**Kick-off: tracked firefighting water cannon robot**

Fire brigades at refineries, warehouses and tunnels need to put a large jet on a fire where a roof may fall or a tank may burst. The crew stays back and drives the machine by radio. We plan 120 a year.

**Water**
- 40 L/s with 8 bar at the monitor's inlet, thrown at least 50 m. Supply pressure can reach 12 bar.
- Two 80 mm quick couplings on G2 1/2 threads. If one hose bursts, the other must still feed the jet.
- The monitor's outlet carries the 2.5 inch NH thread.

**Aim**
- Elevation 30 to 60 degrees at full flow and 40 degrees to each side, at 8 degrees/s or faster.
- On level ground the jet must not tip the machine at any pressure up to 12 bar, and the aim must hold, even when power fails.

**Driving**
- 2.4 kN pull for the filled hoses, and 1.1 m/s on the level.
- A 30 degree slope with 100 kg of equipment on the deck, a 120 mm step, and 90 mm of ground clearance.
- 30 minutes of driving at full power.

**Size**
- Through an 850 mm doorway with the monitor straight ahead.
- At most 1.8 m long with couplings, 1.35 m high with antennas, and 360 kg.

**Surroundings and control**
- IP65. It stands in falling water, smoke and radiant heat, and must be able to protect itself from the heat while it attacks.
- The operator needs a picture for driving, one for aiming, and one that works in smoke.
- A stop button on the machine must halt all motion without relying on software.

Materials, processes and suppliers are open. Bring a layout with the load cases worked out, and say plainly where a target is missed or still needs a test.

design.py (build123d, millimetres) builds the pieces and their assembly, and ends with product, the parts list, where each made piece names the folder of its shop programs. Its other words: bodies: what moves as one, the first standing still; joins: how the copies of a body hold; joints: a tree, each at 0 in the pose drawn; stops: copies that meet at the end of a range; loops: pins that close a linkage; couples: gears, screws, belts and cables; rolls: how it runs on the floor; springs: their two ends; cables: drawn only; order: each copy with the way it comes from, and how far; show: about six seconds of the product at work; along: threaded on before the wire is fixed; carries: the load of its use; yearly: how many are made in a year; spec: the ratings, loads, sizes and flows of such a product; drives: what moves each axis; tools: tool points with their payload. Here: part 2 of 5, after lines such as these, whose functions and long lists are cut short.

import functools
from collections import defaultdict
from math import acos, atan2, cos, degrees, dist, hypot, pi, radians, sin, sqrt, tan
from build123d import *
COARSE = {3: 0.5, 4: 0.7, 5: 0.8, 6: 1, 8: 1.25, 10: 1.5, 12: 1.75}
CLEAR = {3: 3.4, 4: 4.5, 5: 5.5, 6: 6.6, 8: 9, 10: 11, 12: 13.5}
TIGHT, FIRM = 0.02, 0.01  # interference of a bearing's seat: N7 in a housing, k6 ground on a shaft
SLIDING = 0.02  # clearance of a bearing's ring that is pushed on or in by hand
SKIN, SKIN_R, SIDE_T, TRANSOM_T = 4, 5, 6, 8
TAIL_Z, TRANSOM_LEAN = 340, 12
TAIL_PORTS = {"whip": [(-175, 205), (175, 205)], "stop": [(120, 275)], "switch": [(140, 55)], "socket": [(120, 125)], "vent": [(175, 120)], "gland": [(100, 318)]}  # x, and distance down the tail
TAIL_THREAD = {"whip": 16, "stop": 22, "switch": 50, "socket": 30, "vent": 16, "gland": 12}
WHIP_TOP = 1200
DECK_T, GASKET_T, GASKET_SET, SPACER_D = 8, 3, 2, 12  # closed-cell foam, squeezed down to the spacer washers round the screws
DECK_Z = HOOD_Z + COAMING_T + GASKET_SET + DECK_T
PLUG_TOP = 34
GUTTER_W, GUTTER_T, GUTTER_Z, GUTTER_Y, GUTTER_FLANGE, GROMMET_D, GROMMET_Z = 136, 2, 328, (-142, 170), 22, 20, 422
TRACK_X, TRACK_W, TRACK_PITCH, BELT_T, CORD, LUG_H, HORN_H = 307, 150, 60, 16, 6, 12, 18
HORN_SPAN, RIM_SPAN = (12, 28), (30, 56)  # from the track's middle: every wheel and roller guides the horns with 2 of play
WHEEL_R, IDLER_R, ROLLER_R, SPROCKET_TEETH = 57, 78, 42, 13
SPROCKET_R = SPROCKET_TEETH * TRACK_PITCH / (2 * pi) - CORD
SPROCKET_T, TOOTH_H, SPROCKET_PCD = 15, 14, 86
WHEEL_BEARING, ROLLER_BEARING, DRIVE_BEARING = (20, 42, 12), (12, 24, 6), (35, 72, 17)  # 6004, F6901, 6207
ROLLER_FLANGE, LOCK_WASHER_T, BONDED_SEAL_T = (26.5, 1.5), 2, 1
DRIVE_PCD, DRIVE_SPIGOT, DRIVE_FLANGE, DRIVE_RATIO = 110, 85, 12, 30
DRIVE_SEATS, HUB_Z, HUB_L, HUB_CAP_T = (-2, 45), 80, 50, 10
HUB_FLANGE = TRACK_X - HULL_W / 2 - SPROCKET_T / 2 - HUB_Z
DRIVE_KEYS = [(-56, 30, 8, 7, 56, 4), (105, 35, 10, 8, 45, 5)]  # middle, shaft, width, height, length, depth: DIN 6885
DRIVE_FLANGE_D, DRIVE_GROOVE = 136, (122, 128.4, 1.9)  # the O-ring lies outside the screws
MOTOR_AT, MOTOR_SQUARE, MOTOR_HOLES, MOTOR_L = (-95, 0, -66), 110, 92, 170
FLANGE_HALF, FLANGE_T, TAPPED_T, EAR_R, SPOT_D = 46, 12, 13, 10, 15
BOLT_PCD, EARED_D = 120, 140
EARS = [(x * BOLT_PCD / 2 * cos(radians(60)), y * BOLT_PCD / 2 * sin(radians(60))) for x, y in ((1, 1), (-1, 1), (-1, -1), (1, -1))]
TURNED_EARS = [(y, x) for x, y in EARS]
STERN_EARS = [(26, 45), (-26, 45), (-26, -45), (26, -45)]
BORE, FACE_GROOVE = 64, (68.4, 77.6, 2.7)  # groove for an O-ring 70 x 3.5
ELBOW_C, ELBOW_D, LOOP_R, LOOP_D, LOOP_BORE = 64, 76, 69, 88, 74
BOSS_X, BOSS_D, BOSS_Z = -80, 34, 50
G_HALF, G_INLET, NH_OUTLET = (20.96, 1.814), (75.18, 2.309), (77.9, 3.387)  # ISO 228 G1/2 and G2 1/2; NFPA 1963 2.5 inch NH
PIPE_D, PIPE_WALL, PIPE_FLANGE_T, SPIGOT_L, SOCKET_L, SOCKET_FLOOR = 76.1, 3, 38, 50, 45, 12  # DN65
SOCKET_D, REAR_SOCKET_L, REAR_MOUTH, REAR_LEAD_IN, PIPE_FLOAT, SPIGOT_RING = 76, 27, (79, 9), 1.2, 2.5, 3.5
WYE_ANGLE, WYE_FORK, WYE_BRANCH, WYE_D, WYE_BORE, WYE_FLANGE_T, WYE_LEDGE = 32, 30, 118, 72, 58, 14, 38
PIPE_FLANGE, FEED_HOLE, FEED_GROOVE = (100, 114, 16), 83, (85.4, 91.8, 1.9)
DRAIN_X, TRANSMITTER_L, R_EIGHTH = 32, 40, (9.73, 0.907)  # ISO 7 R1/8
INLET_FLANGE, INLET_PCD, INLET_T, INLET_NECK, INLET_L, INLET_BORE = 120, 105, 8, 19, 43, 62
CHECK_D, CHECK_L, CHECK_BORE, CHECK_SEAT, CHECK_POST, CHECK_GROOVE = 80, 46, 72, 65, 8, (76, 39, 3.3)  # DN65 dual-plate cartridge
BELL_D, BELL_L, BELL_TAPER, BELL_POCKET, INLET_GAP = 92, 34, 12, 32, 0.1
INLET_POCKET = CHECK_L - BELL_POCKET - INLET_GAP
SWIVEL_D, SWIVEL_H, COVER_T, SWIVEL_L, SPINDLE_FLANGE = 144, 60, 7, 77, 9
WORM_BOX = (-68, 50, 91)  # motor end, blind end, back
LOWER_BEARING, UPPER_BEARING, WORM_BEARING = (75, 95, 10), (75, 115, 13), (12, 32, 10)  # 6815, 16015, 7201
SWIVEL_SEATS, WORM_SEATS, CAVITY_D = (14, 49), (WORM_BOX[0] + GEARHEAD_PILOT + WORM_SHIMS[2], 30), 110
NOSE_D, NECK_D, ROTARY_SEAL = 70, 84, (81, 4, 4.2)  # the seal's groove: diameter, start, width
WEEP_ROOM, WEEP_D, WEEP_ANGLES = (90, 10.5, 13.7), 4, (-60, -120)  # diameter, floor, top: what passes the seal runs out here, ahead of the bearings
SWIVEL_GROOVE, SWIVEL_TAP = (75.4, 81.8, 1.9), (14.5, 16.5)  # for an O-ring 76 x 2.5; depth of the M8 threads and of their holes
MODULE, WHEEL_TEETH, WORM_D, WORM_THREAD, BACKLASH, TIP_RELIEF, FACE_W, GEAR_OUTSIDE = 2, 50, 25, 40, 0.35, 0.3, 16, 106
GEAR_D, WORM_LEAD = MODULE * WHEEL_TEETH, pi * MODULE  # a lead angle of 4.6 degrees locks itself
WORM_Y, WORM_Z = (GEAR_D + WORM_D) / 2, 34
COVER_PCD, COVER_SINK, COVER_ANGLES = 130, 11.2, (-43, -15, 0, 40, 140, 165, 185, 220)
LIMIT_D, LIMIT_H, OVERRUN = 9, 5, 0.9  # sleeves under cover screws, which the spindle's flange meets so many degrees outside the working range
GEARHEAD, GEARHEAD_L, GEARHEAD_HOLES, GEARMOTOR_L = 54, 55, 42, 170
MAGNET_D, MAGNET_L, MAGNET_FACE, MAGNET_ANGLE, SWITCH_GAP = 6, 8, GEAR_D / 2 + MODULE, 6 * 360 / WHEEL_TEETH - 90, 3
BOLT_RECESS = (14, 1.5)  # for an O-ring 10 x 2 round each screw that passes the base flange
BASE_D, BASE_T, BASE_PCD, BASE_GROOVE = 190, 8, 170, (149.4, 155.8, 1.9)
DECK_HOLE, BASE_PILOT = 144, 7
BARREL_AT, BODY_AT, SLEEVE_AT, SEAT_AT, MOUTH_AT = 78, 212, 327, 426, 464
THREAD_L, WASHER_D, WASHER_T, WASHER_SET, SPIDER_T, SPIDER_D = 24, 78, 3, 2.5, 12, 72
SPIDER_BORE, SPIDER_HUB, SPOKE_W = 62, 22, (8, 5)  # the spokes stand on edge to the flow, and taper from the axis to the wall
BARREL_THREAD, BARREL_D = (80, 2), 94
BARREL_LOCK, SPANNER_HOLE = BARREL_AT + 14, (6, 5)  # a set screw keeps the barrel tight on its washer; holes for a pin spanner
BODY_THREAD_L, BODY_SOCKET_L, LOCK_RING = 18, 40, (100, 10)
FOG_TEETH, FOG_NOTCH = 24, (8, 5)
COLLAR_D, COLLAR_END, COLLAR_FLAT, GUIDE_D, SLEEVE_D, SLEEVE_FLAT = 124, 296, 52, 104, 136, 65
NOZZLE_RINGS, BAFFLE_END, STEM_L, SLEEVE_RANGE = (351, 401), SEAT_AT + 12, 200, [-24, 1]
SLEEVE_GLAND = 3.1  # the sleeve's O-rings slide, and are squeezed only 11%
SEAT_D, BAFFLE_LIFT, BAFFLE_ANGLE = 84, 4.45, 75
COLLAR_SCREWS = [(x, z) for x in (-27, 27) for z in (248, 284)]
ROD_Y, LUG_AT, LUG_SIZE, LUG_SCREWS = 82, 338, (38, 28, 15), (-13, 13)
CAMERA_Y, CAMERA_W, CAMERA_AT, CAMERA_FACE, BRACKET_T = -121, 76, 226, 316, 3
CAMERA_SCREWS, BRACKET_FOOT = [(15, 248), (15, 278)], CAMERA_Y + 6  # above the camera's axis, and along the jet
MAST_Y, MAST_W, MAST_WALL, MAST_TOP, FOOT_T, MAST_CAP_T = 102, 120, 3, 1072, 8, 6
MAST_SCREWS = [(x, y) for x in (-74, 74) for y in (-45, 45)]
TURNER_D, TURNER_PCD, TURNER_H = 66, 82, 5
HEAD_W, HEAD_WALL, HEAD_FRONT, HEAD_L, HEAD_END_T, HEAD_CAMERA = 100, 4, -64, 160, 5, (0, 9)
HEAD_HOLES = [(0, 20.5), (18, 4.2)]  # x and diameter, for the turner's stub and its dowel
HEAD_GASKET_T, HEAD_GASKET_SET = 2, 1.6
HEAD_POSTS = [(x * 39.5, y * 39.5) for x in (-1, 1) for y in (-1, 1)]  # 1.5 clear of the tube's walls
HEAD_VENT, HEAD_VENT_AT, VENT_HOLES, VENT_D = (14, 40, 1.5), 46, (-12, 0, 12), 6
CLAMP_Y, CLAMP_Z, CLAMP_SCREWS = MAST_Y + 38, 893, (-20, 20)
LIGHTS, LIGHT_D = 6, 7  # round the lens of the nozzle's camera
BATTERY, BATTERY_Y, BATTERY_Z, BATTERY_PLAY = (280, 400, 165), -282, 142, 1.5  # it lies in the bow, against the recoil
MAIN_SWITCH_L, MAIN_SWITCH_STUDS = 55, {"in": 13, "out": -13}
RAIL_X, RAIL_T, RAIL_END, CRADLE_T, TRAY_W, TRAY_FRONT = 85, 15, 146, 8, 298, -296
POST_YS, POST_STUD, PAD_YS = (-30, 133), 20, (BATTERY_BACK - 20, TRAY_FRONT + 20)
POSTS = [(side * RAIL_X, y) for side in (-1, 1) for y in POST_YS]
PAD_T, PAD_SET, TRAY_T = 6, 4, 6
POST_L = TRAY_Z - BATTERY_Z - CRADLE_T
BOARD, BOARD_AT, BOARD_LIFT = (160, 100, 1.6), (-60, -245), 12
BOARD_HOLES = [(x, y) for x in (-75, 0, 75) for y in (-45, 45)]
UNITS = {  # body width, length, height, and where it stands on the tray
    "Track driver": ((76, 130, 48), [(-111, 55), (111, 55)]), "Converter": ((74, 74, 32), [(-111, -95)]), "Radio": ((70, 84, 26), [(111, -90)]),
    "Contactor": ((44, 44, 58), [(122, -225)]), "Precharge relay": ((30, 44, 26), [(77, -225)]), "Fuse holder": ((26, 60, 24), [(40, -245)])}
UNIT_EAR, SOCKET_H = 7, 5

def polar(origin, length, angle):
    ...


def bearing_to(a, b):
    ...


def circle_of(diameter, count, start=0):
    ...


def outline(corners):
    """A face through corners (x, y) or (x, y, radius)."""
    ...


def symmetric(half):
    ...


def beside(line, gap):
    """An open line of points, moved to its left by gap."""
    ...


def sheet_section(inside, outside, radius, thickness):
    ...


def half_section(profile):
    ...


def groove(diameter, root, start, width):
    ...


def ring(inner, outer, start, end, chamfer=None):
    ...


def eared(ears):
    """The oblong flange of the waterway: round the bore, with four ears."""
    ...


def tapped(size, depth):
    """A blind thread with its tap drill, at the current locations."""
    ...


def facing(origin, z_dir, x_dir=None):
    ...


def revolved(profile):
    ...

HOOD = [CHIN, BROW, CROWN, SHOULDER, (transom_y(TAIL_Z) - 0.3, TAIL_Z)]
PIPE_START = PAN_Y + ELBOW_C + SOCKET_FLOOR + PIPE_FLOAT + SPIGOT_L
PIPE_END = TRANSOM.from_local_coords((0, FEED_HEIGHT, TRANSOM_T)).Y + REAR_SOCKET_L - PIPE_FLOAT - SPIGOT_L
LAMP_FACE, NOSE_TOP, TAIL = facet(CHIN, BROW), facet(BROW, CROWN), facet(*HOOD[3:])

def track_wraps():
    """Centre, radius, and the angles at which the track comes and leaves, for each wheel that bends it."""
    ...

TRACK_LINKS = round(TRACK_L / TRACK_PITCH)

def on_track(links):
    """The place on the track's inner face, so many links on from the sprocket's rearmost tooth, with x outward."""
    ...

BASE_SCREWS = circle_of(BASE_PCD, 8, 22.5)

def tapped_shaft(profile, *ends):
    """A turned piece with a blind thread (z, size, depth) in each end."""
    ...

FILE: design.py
def make_track():
    """An endless rubber track with staggered lugs, two rows of guide horns, and a hole for each tooth."""
    def loop(extra):
        wraps = track_wraps()
        arcs = [[polar(centre, radius + extra, angle) for angle in (start, (start + end) / 2, end)] for centre, radius, start, end in wraps]
        return Face(Wire([edge for arc, following in zip(arcs, arcs[1:] + arcs[:1]) for edge in (Edge.make_three_point_arc(*arc), Edge.make_line(arc[2], following[0]))]))

    lug = outline([(BELT_T - 3, -17), (BELT_T + LUG_H, -9), (BELT_T + LUG_H, 9), (BELT_T - 3, 17)])
    horn = outline([(3, -12), (3, 12), (-HORN_H, 5), (-HORN_H, -5)])
    tooth_hole = outline([(-4, -16), (BELT_T + LUG_H, -16), (BELT_T + LUG_H, 16), (-4, 16)])
    links = range(TRACK_LINKS)
    with BuildPart() as piece:
        extrude(loop(BELT_T) - loop(0), TRACK_W / 2, both=True)
        for side in (-1, 1):
            extrude([on_track(k + 0.5 + side * 0.15) * Pos(Z=side * 11) * lug for k in links], TRACK_W / 2 - 12, dir=(0, 0, side))
            extrude([on_track(k + 0.5) * Pos(Z=side * HORN_SPAN[0]) * horn for k in links], HORN_SPAN[1] - HORN_SPAN[0], dir=(0, 0, side))
        extrude([on_track(k) * tooth_hole for k in links], 10, both=True, mode=Mode.SUBTRACT)
    return piece.part


# ---------------------------------------------------------------- track drive

SEAT_END, DRIVE_SEAT = DRIVE_SEATS[1] + DRIVE_BEARING[2], DRIVE_BEARING[1] - TIGHT
DRIVE_HOUSING = [(DRIVE_SEAT, -10, 0.5), (DRIVE_SPIGOT, -10, 1), (DRIVE_SPIGOT, 0), (DRIVE_FLANGE_D, 0, 0.5), (DRIVE_FLANGE_D, DRIVE_FLANGE, 1), (90, DRIVE_FLANGE), (86, SEAT_END + 14, 2), (62, SEAT_END + 14, 0.5),
                 (62, SEAT_END + 6), (56, SEAT_END + 6), (56, SEAT_END), (DRIVE_SEAT, SEAT_END), *groove(DRIVE_SEAT, 75, DRIVE_SEATS[0] - 2.65, 2.65)[::-1]]
SHAFT_END, SHAFT_SEAT, SEAL_LAND = HUB_Z + HUB_L - 0.5, DRIVE_BEARING[0] + FIRM, 42
DRIVE_SHAFT = [(0, -100), (30, -100, 1), (30, -12), (34.9, -12, 1), *groove(34.9, 33, DRIVE_SEATS[0] - 1.6, 1.6)[:3], (SHAFT_SEAT, DRIVE_SEATS[0]),
               (SHAFT_SEAT, SEAT_END), (SEAL_LAND, SEAT_END, 0.3), (SEAL_LAND, HUB_Z, 1), (35, HUB_Z), (35, SHAFT_END, 1), (0, SHAFT_END)]
BEARING_SPACER = ring(35.2, 42, DRIVE_SEATS[0] + DRIVE_BEARING[2], DRIVE_SEATS[1], 0.3)
SPROCKET_HUB = [(35.05, 0, 0.5), (105, 0, 1), (105, HUB_FLANGE, 0.5), (60, HUB_FLANGE), (60, HUB_L, 1), (35.05, HUB_L)]
HUB_KEYWAY = 35 / 2 + 3.3


def face_groove(sizes):
    """An O-ring groove in the face at the current location."""
    inner, outer, depth = sizes
    add(revolved(ring(inner, outer, -depth, 0)), mode=Mode.SUBTRACT)


def make_drive_housing():
    with BuildPart() as piece:
        revolve(half_section(DRIVE_HOUSING), Axis.Z)
        with PolarLocations(DRIVE_PCD / 2, 6):
            Hole(CLEAR[8] / 2)
        with Locations(Plane.YX):
            face_groove(DRIVE_GROOVE)
    return piece.part


def keyseat(middle, shaft, width, height, length, depth):
    with BuildPart() as cutter:
        with BuildSketch(Plane.YZ.offset(shaft / 2 - depth)):
            with Locations((0, middle)):
                SlotOverall(length, width, rotation=90)
        extrude(amount=height)
    return cutter.part


def make_drive_shaft():
    with BuildPart() as piece:
        add(tapped_shaft(DRIVE_SHAFT, (SHAFT_END, 10, 20)))
        for key in DRIVE_KEYS:
            add(keyseat(*key), mode=Mode.SUBTRACT)
    return piece.part


def make_bearing_spacer():
    return revolved(BEARING_SPACER)


def make_sprocket_hub():
    with BuildPart() as piece:
        revolve(half_section(SPROCKET_HUB), Axis.Z)
        Box(HUB_KEYWAY, DRIVE_KEYS[1][2], HUB_L, align=(Align.MIN, Align.CENTER, Align.MIN), mode=Mode.SUBTRACT)
        with PolarLocations(SPROCKET_PCD / 2, 6, 30):
            Hole(8 / 2)
    return piece.part


def make_sprocket():
    root = sqrt(SPROCKET_R ** 2 - 12 ** 2)
    with BuildPart() as piece:
        with BuildSketch() as sketch:
            Circle(SPROCKET_R)
            with PolarLocations(0, SPROCKET_TEETH):
                add(outline([(root - 2, -13), (SPROCKET_R + TOOTH_H, -6, 4), (SPROCKET_R + TOOTH_H, 6, 4), (root - 2, 13)]))
            fillet(sketch.vertices().filter_by(lambda v: abs(hypot(v.X, v.Y) - SPROCKET_R) < 0.01), 0.8)
            Circle(60.4 / 2, mode=Mode.SUBTRACT)
            with PolarLocations(SPROCKET_PCD / 2, 6, 30):
                Circle(CLEAR[8] / 2, mode=Mode.SUBTRACT)
            with PolarLocations(80, 6):
                Circle(44 / 2, mode=Mode.SUBTRACT)
        extrude(amount=SPROCKET_T / 2, both=True)
    return piece.part


# ---------------------------------------------------------------- waterway

def port(origin, way):
    """A flange's face on a casting, with z out of the casting and y square to its parting."""
    return Plane(origin, Vector(0, 0, 1).cross(Vector(way)), way)


def cast_flange(face, thickness, tube):
    """A flange behind z = 0, its back drafted from the parting and blended into the tube."""
    back = -thickness - 3.2
    with BuildPart() as flange:
        extrude(face, back)
        extrude(Plane.YZ * outline([(0, back), (80, back + 2), (80, back - 1), (-80, back - 1), (-80, back + 2)]), 80, both=True, mode=Mode.SUBTRACT)
        root = min(tube + 8, 2 * FLANGE_HALF - 1)
        revolve(half_section([(0, back - 6), (root - 14, back - 6), (root, back + 1), (0, back + 1)]), Axis.Z)
    return flange.part


def bolt_holes(plane, ears, thickness):
    """Clearance holes through a cast flange, with spot faces behind it."""
    with Locations(*(plane.location * Pos(x, y, -thickness - 4) * Rot(X=180) for x, y in ears)):
        CounterBoreHole(CLEAR[8] / 2, SPOT_D / 2, 4, thickness + 4)


ELBOW_PORTS = [port((0, 0, 0), (0, -1, 0)), port((ELBOW_C, ELBOW_C, 0), (1, 0, 0))]
LOOP_PORTS = [port((0, 0, 0), (1, 0, 0)), port((-SWIVEL_L, -2 * LOOP_R, 0), (1, 0, 0))]
WYE_PORTS = [port((0, 0, 0), (-1, 0, 0))] + [port(polar((WYE_FORK, 0), WYE_BRANCH, a), (*polar((0, 0), 1, a), 0)) for a in (WYE_ANGLE, -WYE_ANGLE)]


def elbow_body(diameter):
    with BuildPart() as body:
        revolve(ELBOW_PORTS[0].offset(-FLANGE_T) * Face(Wire.make_circle(diameter / 2)), Axis((ELBOW_C - FLANGE_T, FLANGE_T, 0), (0, 0, -1)), 90)
        for plane in ELBOW_PORTS:
            extrude(plane * Face(Wire.make_circle(diameter / 2)), -FLANGE_T)
    return body.part


def elbow_outside():
    with BuildPart() as body:
        add(elbow_body(ELBOW_D))
        with Locations(*ELBOW_PORTS):
            add(cast_flange(eared(EARS), FLANGE_T, ELBOW_D))
    return body.part


def make_elbow():
    with BuildPart() as piece:
        add(elbow_outside())
        add(elbow_body(BORE), mode=Mode.SUBTRACT)
        for plane in ELBOW_PORTS:
            bolt_holes(plane, EARS, FLANGE_T)
            with Locations(plane):
                face_groove(FACE_GROOVE)
    return piece.part


def loop_body(diameter, mouth):
    """The U-bend's tube, which narrows to mouth inside its flanges."""
    bend_x = -SWIVEL_L - FLANGE_T
    with BuildPart() as body:
        revolve(LOOP_PORTS[0].offset(bend_x) * Face(Wire.make_circle(diameter / 2)), Axis((bend_x, -LOOP_R, 0), (0, 0, 1)), 180)
        extrude(LOOP_PORTS[0].offset(-FLANGE_T) * Face(Wire.make_circle(diameter / 2)), -SWIVEL_L)
        with Locations(*LOOP_PORTS):
            add(revolved([(0, 0), (mouth, 0), (mouth, -3), (diameter, -FLANGE_T), (0, -FLANGE_T)]))
    return body.part


def loop_outside(boss_height=BOSS_Z):
    with BuildPart() as body:
        add(loop_body(LOOP_D, ELBOW_D))
        for plane, turn in zip(LOOP_PORTS, (90, 0)):
            with Locations(plane):
                add(cast_flange(Rot(Z=turn) * eared(EARS), FLANGE_T, LOOP_D))
        with Locations((BOSS_X, 0, 20)):
            Cone(BOSS_D / 2 + (BOSS_Z - 20) * tan(radians(5)), BOSS_D / 2 + (BOSS_Z - boss_height) * tan(radians(5)), boss_height - 20, align=(Align.CENTER, Align.CENTER, Align.MIN))
        fillet(body.edges().filter_by(GeomType.BSPLINE).filter_by(lambda edge: (edge.center() - Vector(BOSS_X, 0, LOOP_D / 2)).length < BOSS_D * 0.7), 3)
    return body.part


def make_u_bend():
    with BuildPart() as piece:
        add(loop_outside())
        add(loop_body(LOOP_BORE, BORE), mode=Mode.SUBTRACT)
        with Locations(*(LOOP_PORTS[0].location * Pos(*ear) for ear in TURNED_EARS)):
            Hole(8 / 2, FLANGE_T + 4)
        bolt_holes(LOOP_PORTS[1], EARS, FLANGE_T)
        with Locations((BOSS_X, 0, BOSS_Z)):  # G1/2 for the sprinkler's valve
            Hole(G_HALF[0] / 2, 22)
    return piece.part


def wye_body(diameter, bell, bell_length):
    """The trunk and both branches, which widen to bell at their mouths."""
    trunk = diameter / 2 + 1
    with BuildPart() as body:
        revolve(outline([(0, 0), (WYE_FORK + trunk, 0), (WYE_FORK + trunk, trunk, trunk - 5), (0, trunk)]), Axis.X)
        with Locations(*WYE_PORTS[1:]):
            add(revolved([(0, 0), (bell, 0), (bell, -bell_length), (diameter, -bell_length - BELL_TAPER), (diameter, -WYE_BRANCH), (0, -WYE_BRANCH)]))
    return body.part


def wye_inside():
    return wye_body(WYE_BORE, CHECK_BORE, BELL_POCKET)


def wye_outside():
    with BuildPart() as body:
        add(wye_body(WYE_D, BELL_D, BELL_L))
        with Locations(WYE_PORTS[0]):
            add(cast_flange(eared(STERN_EARS), WYE_FLANGE_T, WYE_D))
        with Locations(*WYE_PORTS[1:]):
            add(revolved([(0, 0), (INLET_FLANGE, 0), (INLET_FLANGE, -FLANGE_T), (BELL_D + 6, -FLANGE_T - 2), (BELL_D - 2, -FLANGE_T - 6), (0, -FLANGE_T - 6)]))
        fillet(body.edges().filter_by(lambda edge: edge.geom_type != GeomType.LINE and abs(edge.center().Y) < 0.1 and edge.center().X > WYE_FORK), 3)
    return body.part


DRAIN, GAUGE_PORT = (facing((DRAIN_X, 0, side * (WYE_D / 2 + 1)), (0, 0, side), (1, 0, 0)) for side in (-1, 1))


def make_manifold():
    with BuildPart() as piece:
        add(wye_outside())
        add(wye_inside(), mode=Mode.SUBTRACT)
        with Locations(*WYE_PORTS[1:]):
            CounterSinkHole(CHECK_D / 2, CHECK_D / 2 + 0.5, BELL_POCKET, 90)
        with Locations((WYE_FLANGE_T, 0, WYE_LEDGE + 15), (WYE_FLANGE_T, 0, -WYE_LEDGE - 15)):  # seats for the screws' heads
            Box(10, 2 * FLANGE_HALF, 30, align=(Align.MIN, Align.CENTER, Align.CENTER), mode=Mode.SUBTRACT)
        with Locations(WYE_PORTS[0]):
            face_groove(FACE_GROOVE)
            with Locations(*STERN_EARS):
                Hole(CLEAR[8] / 2, WYE_FLANGE_T)
        with Locations(*WYE_PORTS[1:]), PolarLocations(INLET_PCD / 2, 4, 45):
            Hole(6 / 2, FLANGE_T + 4)
        with Locations(DRAIN, GAUGE_PORT):
            Hole(R_EIGHTH[0] / 2, 10)
    return piece.part


INLET_BODY = [(CHECK_D, 0, 1), (INLET_FLANGE, 0, 0.5), (INLET_FLANGE, INLET_T, 1), (BELL_D, INLET_T), (BELL_D, INLET_NECK, 1), (71, INLET_NECK), (71, INLET_NECK + 4),
              (G_INLET[0], INLET_NECK + 4), (G_INLET[0], INLET_L, 1.5), (INLET_BORE, INLET_L), (INLET_BORE, INLET_POCKET), (CHECK_D, INLET_POCKET)]  # G2 1/2 for the hose coupling
PIPE_SPIGOT = [(BORE, 0, 1), (73.5, 0), (75.9, SPIGOT_RING - 1), *groove(75.9, 70.4, SPIGOT_RING, 4.7), *groove(75.9, 73, SPIGOT_RING + 7, SPIGOT_L - SPIGOT_RING - 19), (75.9, SPIGOT_L),
               (PIPE_D - 2 * PIPE_WALL, SPIGOT_L), (BORE, SPIGOT_L - 14)]
REAR_SOCKET = [(0, -20), (REAR_MOUTH[0], -20), REAR_MOUTH, (SOCKET_D, REAR_MOUTH[1], REAR_LEAD_IN), (SOCKET_D, REAR_SOCKET_L), (0, REAR_SOCKET_L)]
PIPE_SOCKET = [(BORE, 0), (EARED_D, 0), (EARED_D, TAPPED_T), (86, TAPPED_T), (86, SOCKET_L, 0.5), (SOCKET_D, SOCKET_L, 3), (SOCKET_D, SOCKET_FLOOR), (BORE, SOCKET_FLOOR)]


def make_inlet_body():
    with BuildPart() as piece:
        revolve(half_section(INLET_BODY), Axis.Z)
        with Locations((0, 0, INLET_T)), PolarLocations(INLET_PCD / 2, 4, 45):
            Hole(CLEAR[6] / 2, INLET_T)
        with Locations(Plane.YX):
            face_groove(FEED_GROOVE)
    return piece.part


def make_feed_pipe():
    return revolved(ring(PIPE_D - 2 * PIPE_WALL, PIPE_D, 0, PIPE_END - PIPE_START))


def make_pipe_spigot():
    return revolved(PIPE_SPIGOT)


def make_pipe_flange():
    with BuildPart() as piece:
        with BuildSketch():
            RectangleRounded(*PIPE_FLANGE)
            Circle(BORE / 2, mode=Mode.SUBTRACT)
            with Locations(*STERN_EARS):
                Circle(CLEAR[8] / 2, mode=Mode.SUBTRACT)
        extrude(amount=PIPE_FLANGE_T)
        with Locations(Rot(X=-TRANSOM_LEAN)):
            add(revolved(REAR_SOCKET), mode=Mode.SUBTRACT)
    return piece.part


def with_ears(profile):
    """A turned piece whose flange is milled to the waterway's outline and tapped M8."""
    with BuildPart() as piece:
        revolve(half_section(profile), Axis.Z)
        extrude(eared(EARS), 200, both=True, mode=Mode.INTERSECT)
        with Locations(*EARS):
            Hole(8 / 2)
    return piece.part


def make_pipe_socket():
    return with_ears(PIPE_SOCKET)


# ---------------------------------------------------------------- swivels

# The bearings are tight on spindle and worm, save the one at the worm's free end, which slides on, and their outer rings slide into the housing, so that no press goes through the balls.
LOWER_SEAT_END, UPPER_SEAT_END = SWIVEL_SEATS[0] + LOWER_BEARING[2], SWIVEL_SEATS[1] + UPPER_BEARING[2]
LOWER_SEAT, UPPER_SEAT, WORM_SEAT = (bearing[1] + SLIDING for bearing in (LOWER_BEARING, UPPER_BEARING, WORM_BEARING))
NOSE_BORE, NOSE_END, COVER_TOP = NOSE_D + 0.3, SWIVEL_SEATS[0] - 1.5, SWIVEL_H + COVER_T
COVER_SCREWS = [polar((0, 0), COVER_PCD / 2, angle) for angle in COVER_ANGLES]
MAGNET = facing((*polar((0, 0), MAGNET_FACE, MAGNET_ANGLE), 0), (*polar((0, 0), 1, MAGNET_ANGLE), 0))
HOUSING_BORE = [(0, 0), (NOSE_BORE, 0), *groove(NOSE_BORE, *ROTARY_SEAL), (NOSE_BORE, WEEP_ROOM[1]), WEEP_ROOM[:2], WEEP_ROOM[::2], (LOWER_SEAT, WEEP_ROOM[2]), (LOWER_SEAT, LOWER_SEAT_END - 0.5),
                (LOWER_SEAT + 1, LOWER_SEAT_END), (CAVITY_D, LOWER_SEAT_END), (CAVITY_D, SWIVEL_SEATS[1]), (UPPER_SEAT, SWIVEL_SEATS[1]), (UPPER_SEAT, SWIVEL_H - 0.5), (UPPER_SEAT + 1, SWIVEL_H), (0, SWIVEL_H)]
WEEP_HOLES = [facing((*polar((0, 0), SWIVEL_D / 2, angle), WEEP_ROOM[1] + WEEP_D / 2), (*polar((0, 0), 1, angle), 0)) for angle in WEEP_ANGLES]
WEEP_L = (SWIVEL_D - WEEP_ROOM[0]) / 2 + 1
GREASE_NIPPLE, SWITCH_PORT = facing((*polar((0, 0), SWIVEL_D / 2, 205), WORM_Z), (*polar((0, 0), 1, 205), 0)), facing((0, -SWIVEL_D / 2, WORM_Z), (0, -1, 0))
SWIVEL_COVER = [(UPPER_SEAT, SWIVEL_H, 0.5), (SWIVEL_D, SWIVEL_H), (SWIVEL_D, COVER_TOP, 1), (NECK_D + 0.2, COVER_TOP, 0.5), (NECK_D + 0.2, UPPER_SEAT_END + 0.5),
                (106, UPPER_SEAT_END + 0.5), (106, UPPER_SEAT_END), (UPPER_SEAT, UPPER_SEAT_END)]
SPINDLE_SEAT, GEAR_BORE, DUST_GROOVE = UPPER_BEARING[0] + FIRM, UPPER_BEARING[0] + 0.1, (NECK_D - 4, 63, 3.3)
SPINDLE = [(63, 0.8), (NOSE_D, 0.8, 1.5), (NOSE_D, NOSE_END), (SPINDLE_SEAT, NOSE_END, 1), *groove(SPINDLE_SEAT, 72, SWIVEL_SEATS[1] - 2.65, 2.65), (SPINDLE_SEAT, UPPER_SEAT_END),
           (NECK_D, UPPER_SEAT_END), *groove(NECK_D, *DUST_GROOVE), (NECK_D, SWIVEL_L - SPINDLE_FLANGE), (EARED_D, SWIVEL_L - SPINDLE_FLANGE), (EARED_D, SWIVEL_L), (63, SWIVEL_L)]
GEAR_HUB = ring(GEAR_BORE, 80, LOWER_SEAT_END - WORM_Z, SWIVEL_SEATS[1] - 2.6 - WORM_Z)  # its collars only space the wheel, and the keyway runs out through them
SPINDLE_KEY, GEAR_KEYWAY = (WORM_Z, 75, 6, 6, 16, 3.5), 75 / 2 + 2.8
WORM_TANG, WORM_JOURNAL, WORM_END = WORM_BOX[0] - 2, WORM_BEARING[0] + FIRM, WORM_BOX[1] + 10
STUB_D, STUB_HOLE, STUB_GROOVE, STUB_FLATS = WORM_BEARING[0] - SLIDING, 12.03, (9.6, WORM_BOX[1] - 5, 2), (10, 8)  # the worm's free end takes a spanner, to aim without power
STUB_LEAD_IN = (13.6, 60)  # diameter and included angle of the cone that takes in the stub's O-ring
WORM = [(0, WORM_TANG), (WORM_JOURNAL, WORM_TANG, 0.5), (WORM_JOURNAL, WORM_SEATS[0] + 10), (17, WORM_SEATS[0] + 10), (17, -WORM_THREAD / 2), (WORM_D + 2 * MODULE, -WORM_THREAD / 2, 2),
        (WORM_D + 2 * MODULE, WORM_THREAD / 2, 2), (17, WORM_THREAD / 2), (17, WORM_SEATS[1]), (STUB_D, WORM_SEATS[1]), *groove(STUB_D, *STUB_GROOVE), (STUB_D, WORM_END, 0.5), (0, WORM_END)]
WORM_ROOT, WORM_GAP = WORM_D - 2.5 * MODULE, WORM_LEAD / 2 - 2.5 * MODULE * tan(radians(20))
GEARHEAD_SCREWS = [(WORM_Y + y * GEARHEAD_HOLES / 2, WORM_Z + z * GEARHEAD_HOLES / 2) for y in (-1, 1) for z in (-1, 1)]
BASE_FLANGE = [(BORE, -BASE_PILOT), (DECK_HOLE - 0.6, -BASE_PILOT, 1), (DECK_HOLE - 0.6, 0), (BASE_D, 0), (BASE_D, BASE_T, 1.5), (BORE, BASE_T)]


def housing_outline():
    motor, blind, back = WORM_BOX
    with BuildSketch() as sketch:
        Circle(SWIVEL_D / 2)
        add(outline([(motor, 0), (blind, 0), (blind, back, 14), (motor, back)]))
        fillet(sketch.vertices().filter_by(lambda v: 0 < v.Y < SWIVEL_D / 2), 11)
    return sketch.sketch


def make_swivel_housing():
    with BuildPart() as piece:
        extrude(housing_outline(), SWIVEL_H)
        revolve(half_section(HOUSING_BORE), Axis.Z, mode=Mode.SUBTRACT)
        with Locations(Plane.YX):
            face_groove(SWIVEL_GROOVE)
            with PolarLocations(BOLT_PCD / 2, 6):
                CounterBoreHole((8 - COARSE[8]) / 2, 8 / 2, *SWIVEL_TAP)
        with Locations(*((x, y, SWIVEL_H) for x, y in COVER_SCREWS)):
            tapped(5, 10.5)
        with Locations(facing((WORM_BOX[0], WORM_Y, WORM_Z), (-1, 0, 0))):
            depth = WORM_SEATS[1] + WORM_BEARING[2] - WORM_BOX[0]
            CounterBoreHole(24 / 2, WORM_SEAT / 2, depth, depth + 2)
            with Locations((0, 0, -depth - 2)):
                CounterSinkHole(STUB_HOLE / 2, STUB_LEAD_IN[0] / 2, counter_sink_angle=STUB_LEAD_IN[1])
        with Locations(*(facing((WORM_BOX[0], y, z), (-1, 0, 0)) for y, z in GEARHEAD_SCREWS)):
            tapped(4, 11.2)
        with Locations(SWITCH_PORT):
            Hole(8 / 2, 20)
        with Locations(GREASE_NIPPLE):
            Hole(6 / 2, 20)
        with Locations(*WEEP_HOLES):
            Hole(WEEP_D / 2, WEEP_L)
    return piece.part


def make_swivel_cover():
    with BuildPart() as piece:
        revolve(half_section(SWIVEL_COVER), Axis.Z)
        with Locations(*((x, y, COVER_TOP) for x, y in COVER_SCREWS)):
            CounterSinkHole(CLEAR[5] / 2, COVER_SINK / 2, COVER_T, 90)
    return piece.part


LIMIT_SLEEVE = [(5.2, (6.4 - COVER_SINK) / 2), (6.4, (6.4 - COVER_SINK) / 2), (LIMIT_D, (LIMIT_D - COVER_SINK) / 2), (LIMIT_D, LIMIT_H), (5.2, LIMIT_H)]  # its cone sits in the cover's countersink


def make_limit_sleeve():
    return revolved(LIMIT_SLEEVE)


def make_spindle():
    with BuildPart() as piece:
        add(with_ears(SPINDLE))
        add(keyseat(*SPINDLE_KEY), mode=Mode.SUBTRACT)
    return piece.part


def tooth_gap():
    """The involute gap on +y, carried along the worm's helix so that the flanks wrap round the thread."""
    pressure = radians(20)
    base, radii = GEAR_D / 2 * cos(pressure), [GEAR_D / 2 + MODULE * k for k in (-1.25, -0.2, 1.2)]
    halves = [degrees(pi / (2 * WHEEL_TEETH) + BACKLASH / GEAR_D - tan(pressure) + pressure + tan(acos(base / r)) - acos(base / r)) for r in radii]
    halves[-1] += degrees(TIP_RELIEF / radii[-1])
    left, right = ([polar((0, -WORM_Y), r, 90 + side * half) for r, half in zip(radii, halves)] for side in (1, -1))
    section = Face(Wire([Edge.make_three_point_arc(*left), Edge.make_line(left[2], right[2]), Edge.make_three_point_arc(*right[::-1]), Edge.make_line(right[0], left[0])]))
    half_turn = Solid.sweep(Plane((0, 0, 0), (0, 0, 1), (0, -1, 0)) * section, Wire([Edge.make_helix(WORM_LEAD, WORM_LEAD / 2, WORM_D / 2)]), is_frenet=True)
    return facing((-WORM_LEAD / 4, WORM_Y, 0), (1, 0, 0), (0, 0, 1)) * half_turn


def make_worm_wheel():  # a stock wheel, bored, keywayed and drilled to order
    gap = tooth_gap()
    with BuildPart() as piece:
        revolve(half_section(ring(GEAR_BORE, GEAR_OUTSIDE, -FACE_W / 2, FACE_W / 2, 3)), Axis.Z)
        revolve(half_section(GEAR_HUB), Axis.Z)
        Torus(WORM_Y, WORM_D / 2 - MODULE, mode=Mode.SUBTRACT)
        with PolarLocations(0, WHEEL_TEETH, 180 / WHEEL_TEETH):
            add(gap, mode=Mode.SUBTRACT)
        Box(GEAR_KEYWAY, SPINDLE_KEY[2], 2 * FACE_W, align=(Align.MIN, Align.CENTER, Align.CENTER), mode=Mode.SUBTRACT)
        with Locations(MAGNET):
            Hole((MAGNET_D + 0.1) / 2, MAGNET_L)
    return piece.part


def make_worm():
    depth = 2.25 * MODULE + 0.3
    flare = depth * tan(radians(20))
    gap = Plane.XZ * outline([(WORM_ROOT / 2, -WORM_GAP / 2), (WORM_ROOT / 2 + depth, -WORM_GAP / 2 - flare), (WORM_ROOT / 2 + depth, WORM_GAP / 2 + flare), (WORM_ROOT / 2, WORM_GAP / 2)])
    turn = Solid.sweep(gap, Wire([Edge.make_helix(WORM_LEAD, WORM_LEAD, WORM_D / 2)]), is_frenet=True)
    with BuildPart() as piece:
        revolve(half_section(WORM), Axis.Z)
        for k in range(-4, 4):
            add(Pos(Z=k * WORM_LEAD) * turn, mode=Mode.SUBTRACT)
        with Locations((0, 0, WORM_TANG)):
            Box(14, 4, 2 * 7, mode=Mode.SUBTRACT)
        with Locations((0, 0, WORM_END)), GridLocations(1, STUB_FLATS[0] + 4, 1, 2):
            Box(14, 4, 2 * STUB_FLATS[1], mode=Mode.SUBTRACT)
    return piece.part


def make_base_flange():
    with BuildPart() as piece:
        revolve(half_section(BASE_FLANGE), Axis.Z)
        with Locations(*((x, y, BASE_T) for x, y in TURNED_EARS)):
            CounterBoreHole(CLEAR[8] / 2, BOLT_RECESS[0] / 2, BOLT_RECESS[1])
        with Locations(*((x, y, BASE_T) for x, y in BASE_SCREWS)):
            CounterSinkHole(CLEAR[6] / 2, 13.5 / 2, BASE_T, 90)
        with Locations(Plane.YX):
            face_groove(BASE_GROOVE)
    return piece.part

# ---------------------------------------------------------------- nozzle and sprinkler

ADAPTER_END, BARREL_END, BODY_THREAD_END = BARREL_AT + THREAD_L + 2, BODY_AT + BODY_SOCKET_L - 2, BODY_AT + BODY_THREAD_L
SPIDER_AT, BARREL_NECK, BARREL_RING = BODY_AT + BODY_SOCKET_L + 7, BODY_AT - LOCK_RING[1] - 7, BARREL_END - 8
OUTLET_ADAPTER = [(BORE, ELBOW_C), (EARED_D, ELBOW_C), (EARED_D, ELBOW_C + TAPPED_T), (72, ELBOW_C + TAPPED_T), (72, BARREL_AT + 4), (NH_OUTLET[0], BARREL_AT + 4),
                  (NH_OUTLET[0], ADAPTER_END, 1), (BORE, ADAPTER_END)]  # 2.5 inch NH outlet
BARREL = [(NH_OUTLET[0], BARREL_AT, 1), (BARREL_D, BARREL_AT, 2), (BARREL_D, BARREL_AT + 36), (84, BARREL_AT + 46), (84, BARREL_NECK), (76, BARREL_NECK), (76, BARREL_NECK + 4),
          (80, BARREL_NECK + 4), (80, BODY_THREAD_END, 1), (75.9, BODY_THREAD_END), *groove(75.9, 70.4, BARREL_RING, 4.7), (75.9, BARREL_END, 1), (BORE, BARREL_END),
          (BORE, ADAPTER_END + WASHER_SET), (WASHER_D + 0.2, ADAPTER_END + WASHER_SET), (WASHER_D + 0.2, ADAPTER_END - 3), (NH_OUTLET[0], ADAPTER_END - 3)]
NOZZLE_BODY = [(80, BODY_AT, 1), (COLLAR_D - 24, BODY_AT), (COLLAR_D, BODY_AT + 16), (COLLAR_D, COLLAR_END, 1), (GUIDE_D - 0.1, COLLAR_END),
               *(point for at in NOZZLE_RINGS for point in groove(GUIDE_D - 0.1, GUIDE_D - 2 * SLEEVE_GLAND, at, 4.7)), (GUIDE_D - 0.1, SEAT_AT, 1.5), (SEAT_D, SEAT_AT), (BORE, SEAT_AT - (SEAT_D - BORE) / 2),
               (BORE, SPIDER_AT + SPIDER_T), (SPIDER_D, SPIDER_AT + SPIDER_T), *groove(SPIDER_D, 75, SPIDER_AT - 2.65, 2.65)[::-1], (SPIDER_D, BODY_AT + BODY_SOCKET_L),
               (76, BODY_AT + BODY_SOCKET_L), (76, BODY_THREAD_END + 7), (77.6, BODY_THREAD_END + 4), (81, BODY_THREAD_END + 4), (81, BODY_THREAD_END), (80, BODY_THREAD_END)]
LOCK_RING_PROFILE = [(BARREL_THREAD[0], 0, 1), (LOCK_RING[0], 0, 1), (*LOCK_RING, 1), (BARREL_THREAD[0], LOCK_RING[1])]
PATTERN_SLEEVE = [(GUIDE_D, SLEEVE_AT, 2), (SLEEVE_D, SLEEVE_AT, 2), (SLEEVE_D, MOUTH_AT - 52), (SLEEVE_D + 10, MOUTH_AT - 44), (SLEEVE_D + 10, MOUTH_AT, 4),
                  (SLEEVE_D - 2, MOUTH_AT), (GUIDE_D, MOUTH_AT - 14)]
BAFFLE_LIP, BAFFLE_L = SEAT_AT + BAFFLE_LIFT, 32
BAFFLE = [(0, BAFFLE_END - BAFFLE_L), (20, BAFFLE_END - BAFFLE_L), (SEAT_D - 40, BAFFLE_LIP - 20 / tan(radians(BAFFLE_ANGLE))), (SEAT_D, BAFFLE_LIP), (SEAT_D, BAFFLE_END, 1), (0, BAFFLE_END)]
SPRINKLER = [(14, -14), (G_HALF[0], -14, 1), (G_HALF[0], -3), (18, -3), (18, 0), (30, 0), (58, 14), (58, 112, 3), (26, 124), (20, 126), (20, 140), (8, 146), (0, 146), (0, 112), (14, 112)]  # G1/2
SPRAY_D, SPRAY_Z, SPRAY_L = 2.5, 72, 26  # six full cones of 120 degrees overlap to a ball of mist, 1 L/s, round nose, tracks and head
SPRAY_PORTS = [facing((x, y, SPRAY_Z), (x, y, 0)) for x, y in circle_of(58, 6, 30)]
BARREL_SCREW = facing((BARREL_D / 2, 0, BARREL_LOCK), (1, 0, 0))
BARREL_GRIPS = [facing((x, y, BARREL_AT + 31), (x, y, 0)) for x, y in circle_of(BARREL_D, 2, 90)]
RING_GRIPS = [facing((x, y, LOCK_RING[1] / 2), (x, y, 0)) for x, y in circle_of(LOCK_RING[0], 4)]


def make_outlet_adapter():
    return with_ears(OUTLET_ADAPTER)


def make_barrel():
    with BuildPart() as piece:
        revolve(half_section(BARREL), Axis.Z)
        with Locations(BARREL_SCREW):
            Hole(6 / 2, 10)
        with Locations(*BARREL_GRIPS):
            Hole(SPANNER_HOLE[0] / 2, SPANNER_HOLE[1])
    return piece.part


def make_lock_ring():
    with BuildPart() as piece:
        revolve(half_section(LOCK_RING_PROFILE), Axis.Z)
        with Locations(*RING_GRIPS):
            Hole(SPANNER_HOLE[0] / 2, SPANNER_HOLE[1])
    return piece.part


def make_nozzle_body():
    with BuildPart() as piece:
        revolve(half_section(NOZZLE_BODY), Axis.Z)
        for side in (-1, 1):
            with Locations((0, side * (COLLAR_FLAT + 10), (BODY_AT + COLLAR_END) / 2)):
                Box(COLLAR_D, 20, COLLAR_END - BODY_AT, mode=Mode.SUBTRACT)
            with Locations(*(facing((x, side * COLLAR_FLAT, z), (0, side, 0)) for x, z in COLLAR_SCREWS)):
                tapped(5, 11)
    return piece.part


def make_pattern_sleeve():
    with BuildPart() as piece:
        revolve(half_section(PATTERN_SLEEVE), Axis.Z)
        with Locations((0, SLEEVE_FLAT, SLEEVE_AT)):
            Box(SLEEVE_D, 10, LUG_AT + LUG_SIZE[2] + 4 - SLEEVE_AT, align=(Align.CENTER, Align.MIN, Align.MIN), mode=Mode.SUBTRACT)
        with Locations(*(facing((x, SLEEVE_FLAT, LUG_AT + LUG_SIZE[2] / 2), (0, 1, 0)) for x in LUG_SCREWS)):
            tapped(5, 8.5)
        with Locations((0, 0, MOUTH_AT)), PolarLocations(SLEEVE_D / 2, FOG_TEETH):
            Box(20, FOG_NOTCH[0], 2 * FOG_NOTCH[1], mode=Mode.SUBTRACT)
    return piece.part


def make_baffle():
    with BuildPart() as piece:
        revolve(half_section(BAFFLE), Axis.Z)
        with Locations((0, 0, BAFFLE_END)):
            Hole(12 / 2, BAFFLE_L)
    return piece.part


def make_spider():
    with BuildPart() as piece:
        with BuildSketch() as sketch:
            Circle((SPIDER_D - 0.4) / 2)
            Circle(SPIDER_BORE / 2, mode=Mode.SUBTRACT)
            Circle(SPIDER_HUB / 2)
            with PolarLocations(0, 3):
                add(symmetric([(SPOKE_W[0] / 2, 0), (SPOKE_W[1] / 2, BORE / 2)]))
            fillet(sketch.vertices().filter_by(lambda v: hypot(v.X, v.Y) < BORE / 2), 3)
            Circle(12 / 2, mode=Mode.SUBTRACT)
        extrude(amount=SPIDER_T)
    return piece.part


def make_hose_washer():
    return revolved(ring(BORE, WASHER_D, 0, WASHER_T))


def lug_outline():
    width, height, _ = LUG_SIZE
    return symmetric([(width / 2, 0), (width / 2, height - 5, 2), (7.5, height - 5, 3), (3, height, 3)])


def make_sleeve_lug():
    _, height, length = LUG_SIZE
    with BuildPart() as piece:
        with BuildSketch():
            add(lug_outline())
            with Locations((0, ROD_Y - SLEEVE_FLAT)):
                Circle(CLEAR[8] / 2, mode=Mode.SUBTRACT)
        extrude(amount=length)
        with Locations(*(facing((x, height - 5, length / 2), (0, 1, 0)) for x in LUG_SCREWS)):
            Hole(CLEAR[5] / 2)
    return piece.part


def make_camera_bracket():
    half = CAMERA_W / 2 + BRACKET_T
    outside = [(half, BRACKET_FOOT), (half, -COLLAR_FLAT), (-half, -COLLAR_FLAT), (-half, BRACKET_FOOT)]
    with BuildPart() as piece:
        extrude(Pos(Z=CAMERA_AT + 8) * sheet_section(beside(outside, BRACKET_T), outside, BRACKET_T, BRACKET_T), COLLAR_END - CAMERA_AT - 8)
        with Locations(*(facing((x, -COLLAR_FLAT, z), (0, 1, 0)) for x, z in COLLAR_SCREWS)):
            Hole(CLEAR[5] / 2, BRACKET_T)
        with Locations(*(facing((0, CAMERA_Y + y, z), (1, 0, 0)) for y, z in CAMERA_SCREWS)):
            Hole(CLEAR[5] / 2)
    return piece.part


def make_sprinkler_head():
    with BuildPart() as piece:
        revolve(half_section(SPRINKLER), Axis.Z)
        with Locations(*SPRAY_PORTS):
            CounterBoreHole(8.8 / 2, R_EIGHTH[0] / 2, 10, 13)
            Hole(5 / 2, SPRAY_L)
    return piece.part


# ---------------------------------------------------------------- mast

MAST_L = MAST_TOP - MAST_CAP_T - DECK_Z - FOOT_T
HEAD_POST_L = HEAD_L + 2 * HEAD_GASKET_SET
HEAD_POST = ring(0, 10, 0, HEAD_POST_L, 0.5)
HEAD_POST_TAPS = [(0, 5, 12), (HEAD_POST_L, 5, 12)]
CLAMP_HOLES = [facing((-MAST_W / 2, CLAMP_Y - MAST_Y, CLAMP_Z + z - DECK_Z - FOOT_T), (-1, 0, 0)) for z in CLAMP_SCREWS]
VENTS = [facing((side * HEAD_W / 2, 0, HEAD_VENT_AT), (side, 0, 0), (0, 0, 1)) for side in (-1, 1)]
VENT_PORTS = [at * Pos(Y=y) for at in VENTS for y in VENT_HOLES]


def square_tube(width, wall, radius, length):
    with BuildPart() as tube:
        with BuildSketch():
            RectangleRounded(width, width, radius)
            RectangleRounded(width - 2 * wall, width - 2 * wall, radius - wall, mode=Mode.SUBTRACT)
        extrude(amount=length)
    return tube.part


def make_mast_tube():
    with BuildPart() as piece:
        add(square_tube(MAST_W, MAST_WALL, 8, MAST_L))
        with Locations(*CLAMP_HOLES):
            Hole(CLEAR[5] / 2, MAST_WALL)
    return piece.part


def make_mast_foot():
    with BuildPart() as piece:
        with BuildSketch():
            RectangleRounded(MAST_W + 52, MAST_W + 16, 10)
            Circle(90 / 2, mode=Mode.SUBTRACT)
            with Locations(*MAST_SCREWS):
                Circle(CLEAR[8] / 2, mode=Mode.SUBTRACT)
        extrude(amount=FOOT_T)
    return piece.part


def make_mast_cap():
    with BuildPart() as piece:
        with BuildSketch():
            RectangleRounded(MAST_W, MAST_W, 8)
            Circle((TURNER_D + 0.4) / 2, mode=Mode.SUBTRACT)
            with PolarLocations(TURNER_PCD / 2, 4, 45):
                Circle(4 / 2, mode=Mode.SUBTRACT)
        extrude(amount=MAST_CAP_T)
    return piece.part


def make_head_shell():
    with BuildPart() as piece:
        add(square_tube(HEAD_W, HEAD_WALL, 6, HEAD_L))
        for x, diameter in HEAD_HOLES:
            with Locations(facing((x, -HEAD_W / 2, HEAD_L + HEAD_FRONT), (0, -1, 0))):
                Hole(diameter / 2, HEAD_WALL)
        with Locations(*VENT_PORTS):
            Hole(VENT_D / 2, HEAD_WALL)
    return piece.part


def head_end(port_at, port_d):
    with BuildPart() as piece:
        with BuildSketch():
            RectangleRounded(HEAD_W, HEAD_W, 6)
            with Locations(port_at):
                Circle((port_d + 0.5) / 2, mode=Mode.SUBTRACT)
            with Locations(*HEAD_POSTS):
                Circle(CLEAR[5] / 2, mode=Mode.SUBTRACT)
        extrude(amount=HEAD_END_T)
    return piece.part


def make_head_front():
    return head_end(HEAD_CAMERA, 50)


def make_head_back():
    return head_end((0, 0), 30)


def make_head_gasket():
    return square_tube(HEAD_W, HEAD_WALL, 6, HEAD_GASKET_T)


def make_head_post():
    return tapped_shaft(HEAD_POST, *HEAD_POST_TAPS)


# ---------------------------------------------------------------- electrics

POST_HOLE = (5, POST_L - 35)  # the cross hole takes a tommy bar
TRAY_POST = [(0, -POST_STUD), (8, -POST_STUD, 0.8), (8, -2), (6.2, -2), (6.2, 0), (16, 0), (16, POST_L, 0.5), (0, POST_L)]
TRAY_TAPS = [(x, y + side * (size[1] / 2 + UNIT_EAR)) for size, places in UNITS.values() for x, y in places for side in (-1, 1)]
BOARD_POSTS = [(BOARD_AT[0] + x, BOARD_AT[1] + y) for x, y in BOARD_HOLES]


def make_tray_post():
    with BuildPart() as piece:
        add(tapped_shaft(TRAY_POST, (POST_L, 6, 14)))
        with Locations(facing((0, 0, POST_HOLE[1]), (1, 0, 0))):
            Hole(POST_HOLE[0] / 2)
    return piece.part


def make_tray():
    with BuildPart() as piece:
        with BuildSketch():
            add(symmetric([(TRAY_W / 2, TRAY_FRONT, 10), (TRAY_W / 2, RAIL_END, 10), (25, RAIL_END, 5), (25, RAIL_END - 60, 10)]))
            for places, diameter in ((POSTS, CLEAR[6]), (TRAY_TAPS, 4), (BOARD_POSTS, 4.2)):
                with Locations(*places):
                    Circle(diameter / 2, mode=Mode.SUBTRACT)
        extrude(amount=TRAY_T)
    return piece.part


def make_battery_pad():
    with BuildPart() as piece:
        with BuildSketch():
            RectangleRounded(BATTERY[0] - 40, 22, 5)
        extrude(amount=PAD_T)
    return piece.part


def make_controller_board():
    with BuildPart() as piece:
        with BuildSketch():
            Rectangle(*BOARD[:2])
            with Locations(*BOARD_HOLES):
                Circle(3.2 / 2, mode=Mode.SUBTRACT)
        extrude(amount=BOARD[2])
    return piece.part


# ---------------------------------------------------------------- standard parts and bought units

BOTTOM = (Align.CENTER, Align.CENTER, Align.MIN)
TOP = (Align.CENTER, Align.CENTER, Align.MAX)
HEX = {8: (13, 5.3), 10: (16, 6.4), 12: (18, 7.5)}
KEY = {3: 2.5, 4: 3, 5: 4, 6: 5, 8: 6, 10: 8, 12: 10}


def prism(flats, start, end):
    return Solid.extrude(Pos(Z=start) * outline(circle_of(flats / cos(radians(30)), 6)), (0, 0, end - start))


def socket_screw(size, length, head, key, top, depth):
    with BuildPart() as piece:
        revolve(half_section([(0, -length), (size, -length, 0.12 * min(size, 5)), *head, (0, top)]), Axis.Z)
        add(prism(key, top - depth, top), mode=Mode.SUBTRACT)
    return piece.part


def make_cap_screw(size, length):
    head = {3: 5.5, 4: 7, 5: 8.5, 6: 10, 8: 13, 10: 16, 12: 18}[size]
    return socket_screw(size, length, [(size, 0), (head, 0), (head, size, size / 10)], KEY[size], size, 0.55 * size)


def make_button_screw(size, length):
    head, top = {5: (9.5, 2.75), 6: (10.5, 3.3)}[size]
    return socket_screw(size, length, [(size, 0), (head, 0), (head, 0.5), (0.85 * head, 0.6 * top), (0.5 * head, top)], KEY[size - 1], top, 0.6 * top)


def make_countersunk_screw(size, length):
    return socket_screw(size, length, [(size, -0.62 * size), (2.24 * size, 0)], KEY[size - 1], 0, 0.45 * size)


def make_hex_bolt(size, length):
    with BuildPart() as piece:
        revolve(half_section([(0, -length), (size, -length, 0.6), (size, 0), (0, 0)]), Axis.Z)
        add(prism(HEX[size][0], 0, HEX[size][1]))
    return piece.part


def make_nut(size, flats, height, collar=0):
    with BuildPart() as piece:
        add(prism(flats, 0, height))
        if collar:
            Cylinder(0.45 * flats, height + collar, align=BOTTOM)
        Hole(size / 2)
    return piece.part


def make_ring(inner, outer, height):
    return revolved(ring(inner, outer, 0, height))


def make_pin(diameter, length, chamfer):
    return revolved(ring(0, diameter, 0, length, chamfer))


def make_rod(diameter, length):
    return revolved(ring(0, diameter, -length, 0, 0.6))


def race(bearing):
    bore, outer, width = bearing
    land = round(bore + 0.32 * (outer - bore), 1)
    return [(land, 0), *groove(land, round(bore + 0.6 * (outer - bore), 1), width / 4, width / 2), (land, width)]


def make_inner_ring(bearing):
    bore, _, width = bearing
    return revolved([(bore, 0, 0.3), *race(bearing), (bore, width, 0.3)])


def make_outer_ring(bearing):
    _, outer, width = bearing
    return revolved([(outer, 0, 0.3), (outer, width, 0.3), *race(bearing)[::-1]])


def make_flanged_ring(bearing):
    _, outer, width = bearing
    return revolved([(ROLLER_FLANGE[0], 0), ROLLER_FLANGE, (outer, ROLLER_FLANGE[1]), (outer, width, 0.3), *race(bearing)[::-1]])


def make_circlip(inner, outer, thickness):
    with BuildPart() as piece:
        revolve(half_section(ring(inner, outer, 0, thickness)), Axis.Z, 335)
    return piece.part


def make_o_ring(bore, cord):
    with BuildPart() as piece:
        Torus((bore + cord) / 2, cord / 2)
    return piece.part


def make_key(key):
    return keyseat(*key)


def make_shaft_seal():
    return revolved([(42, 0), (62, 0, 0.5), (62, 8), (43, 8), (42, 6), (45, 4)])


def make_gland():
    with BuildPart() as piece:
        revolve(half_section([(0, -8), (12, -8), (12, 5.5), (16.7, 5.5), (16.7, 17), (12, 22), (0, 22)]), Axis.Z)
        add(prism(15, 0, 3.5))
        Hole(6.6 / 2)
    return piece.part


def make_deck_socket():
    with BuildPart() as piece:
        revolve(half_section(ring(0, 12, -DECK_T, 13, 0.5)), Axis.Z)
        add(prism(15, 0, 3.5))
    return piece.part


def make_deck_plug():
    return revolved([(12, 5), (16, 5, 0.5), (16, 17, 0.5), (14, 17), (14, 26), (9, PLUG_TOP), (0, PLUG_TOP), (0, 13), (12, 13)])


def make_drain_plug():
    with BuildPart() as piece:
        revolve(half_section([(0, -9), (12, -9, 1), (12, 0), (17, 0), (17, 3), (0, 3)]), Axis.Z)
        add(prism(13, 3, 9))
    return piece.part


def make_grommet():
    return revolved([(14, -GUTTER_T - 2), (26, -GUTTER_T - 2, 1), *groove(26, GROMMET_D, -GUTTER_T, GUTTER_T), (26, 2, 1), (14, 2)])


def make_mast_gland():
    with BuildPart() as piece:
        revolve(half_section([(0, -9), (20, -9), (20, 8), (26, 8), (26, 22), (19, 28), (0, 28)]), Axis.Z)
        add(prism(24, 0, 5))
        Hole(13 / 2)
    return piece.part


def make_grease_nipple():
    with BuildPart() as piece:
        revolve(half_section([(0, -6), (6, -6, 0.5), (6, 3), (4.5, 6), (6.5, 8), (4, 10), (0, 10)]), Axis.Z)
        add(prism(7, 0, 3))
    return piece.part


def make_spray_nozzle():
    with BuildPart() as piece:
        revolve(half_section(ring(0, R_EIGHTH[0], -8, 0)), Axis.Z)
        add(prism(11, 0, 5))
        Hole(SPRAY_D / 2)
    return piece.part


def make_pressure_transmitter():
    with BuildPart() as piece:
        revolve(half_section([(0, -8), (R_EIGHTH[0], -8, 0.6), (R_EIGHTH[0], 0), (18, 0), (18, 32, 2), (10, 32), (10, TRANSMITTER_L), (0, TRANSMITTER_L)]), Axis.Z)
        add(prism(19, 0, 8))
    return piece.part


def make_drain_valve():
    with BuildPart() as piece:
        revolve(half_section([(0, -8), (R_EIGHTH[0], -8, 0.6), (R_EIGHTH[0], 0), (13, 0), (13, 22, 2), (4, 22), (4, 16), (0, 16)]), Axis.Z)
        add(prism(14, 0, 7))
    return piece.part


def make_set_screw(length):
    return socket_screw(6, length, [(6, 0)], 3, 0, 3)


def make_eye_bolt():
    with BuildPart() as piece:
        revolve(half_section([(0, -20.5), (12, -20.5, 1), (12, 0), (30, 0), (26, 9), (0, 9)]), Axis.Z)
        with Locations((0, 0, 26)):
            Torus(21, 6, rotation=(90, 0, 0))
    return piece.part


def make_panel_unit(thread, bezel, height, length, window=0):
    """A sealed unit that a ring nut holds in a panel; the panel's face is z = 0."""
    front = [(window, height), (window, height - 3), (0, height - 3)] if window else [(0, height)]
    return revolved([(0, -length), (thread - 6, -length), (thread - 4, -20), (thread, -18), (thread, 0), (bezel, 0), (bezel, height, 1.5), *front])


def make_window(diameter):
    return revolved([(0, 0), (diameter, 0), (diameter, 2.5), (0.6 * diameter, 3.5), (0, 3.8)])


def with_lights(shape, window, floor, mode=Mode.ADD):
    """A camera's ring of lights, which stand on floor, or their holes in its glass."""
    with BuildPart() as piece:
        add(shape)
        with Locations((0, 0, floor)), PolarLocations((window - LIGHT_D) / 2 - 1.5, LIGHTS, 30):
            Cylinder(LIGHT_D / 2, 4, align=BOTTOM, mode=mode)
    return piece.part


def make_camera_glass(diameter):
    return with_lights(make_window(diameter), diameter, 0, Mode.SUBTRACT)


def make_head_camera():
    return make_panel_unit(50, 62, 8, 55, 42)


def make_head_vent():
    with BuildPart() as piece:
        with BuildSketch():
            RectangleRounded(*HEAD_VENT[:2], 4)
        extrude(amount=HEAD_VENT[2])
    return piece.part


def make_cable_clamp():
    with BuildPart() as piece:
        Box(26, 54, 22, align=BOTTOM)
        with Locations((0, 0, 15)):
            Box(6, 54, 6, mode=Mode.SUBTRACT)
        with Locations(*(Pos(Y=y) * Rot(X=180) for y in CLAMP_SCREWS)):
            Hole(5 / 2, 9)
    return piece.part


def make_main_switch():
    barrel, back = TAIL_THREAD["switch"], 15 - MAIN_SWITCH_L
    with BuildPart() as piece:
        revolve(half_section([(0, back), (barrel - 3, back, 2), (barrel - 3, -18), (barrel, -18), (barrel, 0), (64, 0), (64, 8, 2), (46, 8), (46, 14, 2), (0, 14)]), Axis.Z)
        extrude(Plane.YZ * symmetric([(22, 8), (22, 30, 6)]), 5, both=True)
        with Locations(facing((0, 12, 22), (1, 0, 0))):  # for a padlock
            Hole(7 / 2)
        for y in MAIN_SWITCH_STUDS.values():
            socket(Pos(0, y, -MAIN_SWITCH_L) * Rot(X=180), 16, 16)
    return piece.part


def make_stop_button():
    return revolved([(0, -45), (21, -45), (21, -18), (22, -18), (22, 0), (30, 0), (30, 8), (20, 8), (20, 18), (40, 18), (40, 27, 4), (0, 27)])


def make_whip():
    """A whip on a swivel base, set upright on the sloping tail."""
    slope, rise = -bearing_to(*HOOD[3:]), 22
    length = WHIP_TOP - TAIL.from_local_coords((0, TAIL_PORTS["whip"][0][1], SKIN + rise)).Z
    with BuildPart() as piece:
        revolve(half_section([(0, -18), (16, -18), (16, 0), (30, 0), (28, 6), (16, 12), (16, rise), (0, rise)]), Axis.Z)
        with Locations(Pos(Z=rise) * Rot(X=slope)):
            Sphere(10)
            add(revolved([(0, 0), (14, 0), (14, 85), (7, 100), (7, 150), (4, 155), (4, 400), (8, 404), (8, 470), (3, 474), (3, length - 8), (6, length - 6), (6, length, 1), (0, length)]))
    return piece.part


# The reducer lies along the drive shaft's z. Motor parts have z along their own shaft, from the flange.
MOTOR_PLACE = facing(MOTOR_AT, (1, 0, 0), (0, 1, 0))
MOTOR_SCREWS = [(x * MOTOR_HOLES / 2, y * MOTOR_HOLES / 2) for x in (-1, 1) for y in (-1, 1)]
BRAKE_END, ENCODER_END, MOTOR_KEY = -MOTOR_L - 45, -MOTOR_L - 70, (23, 19, 6, 6, 28, 3.5)
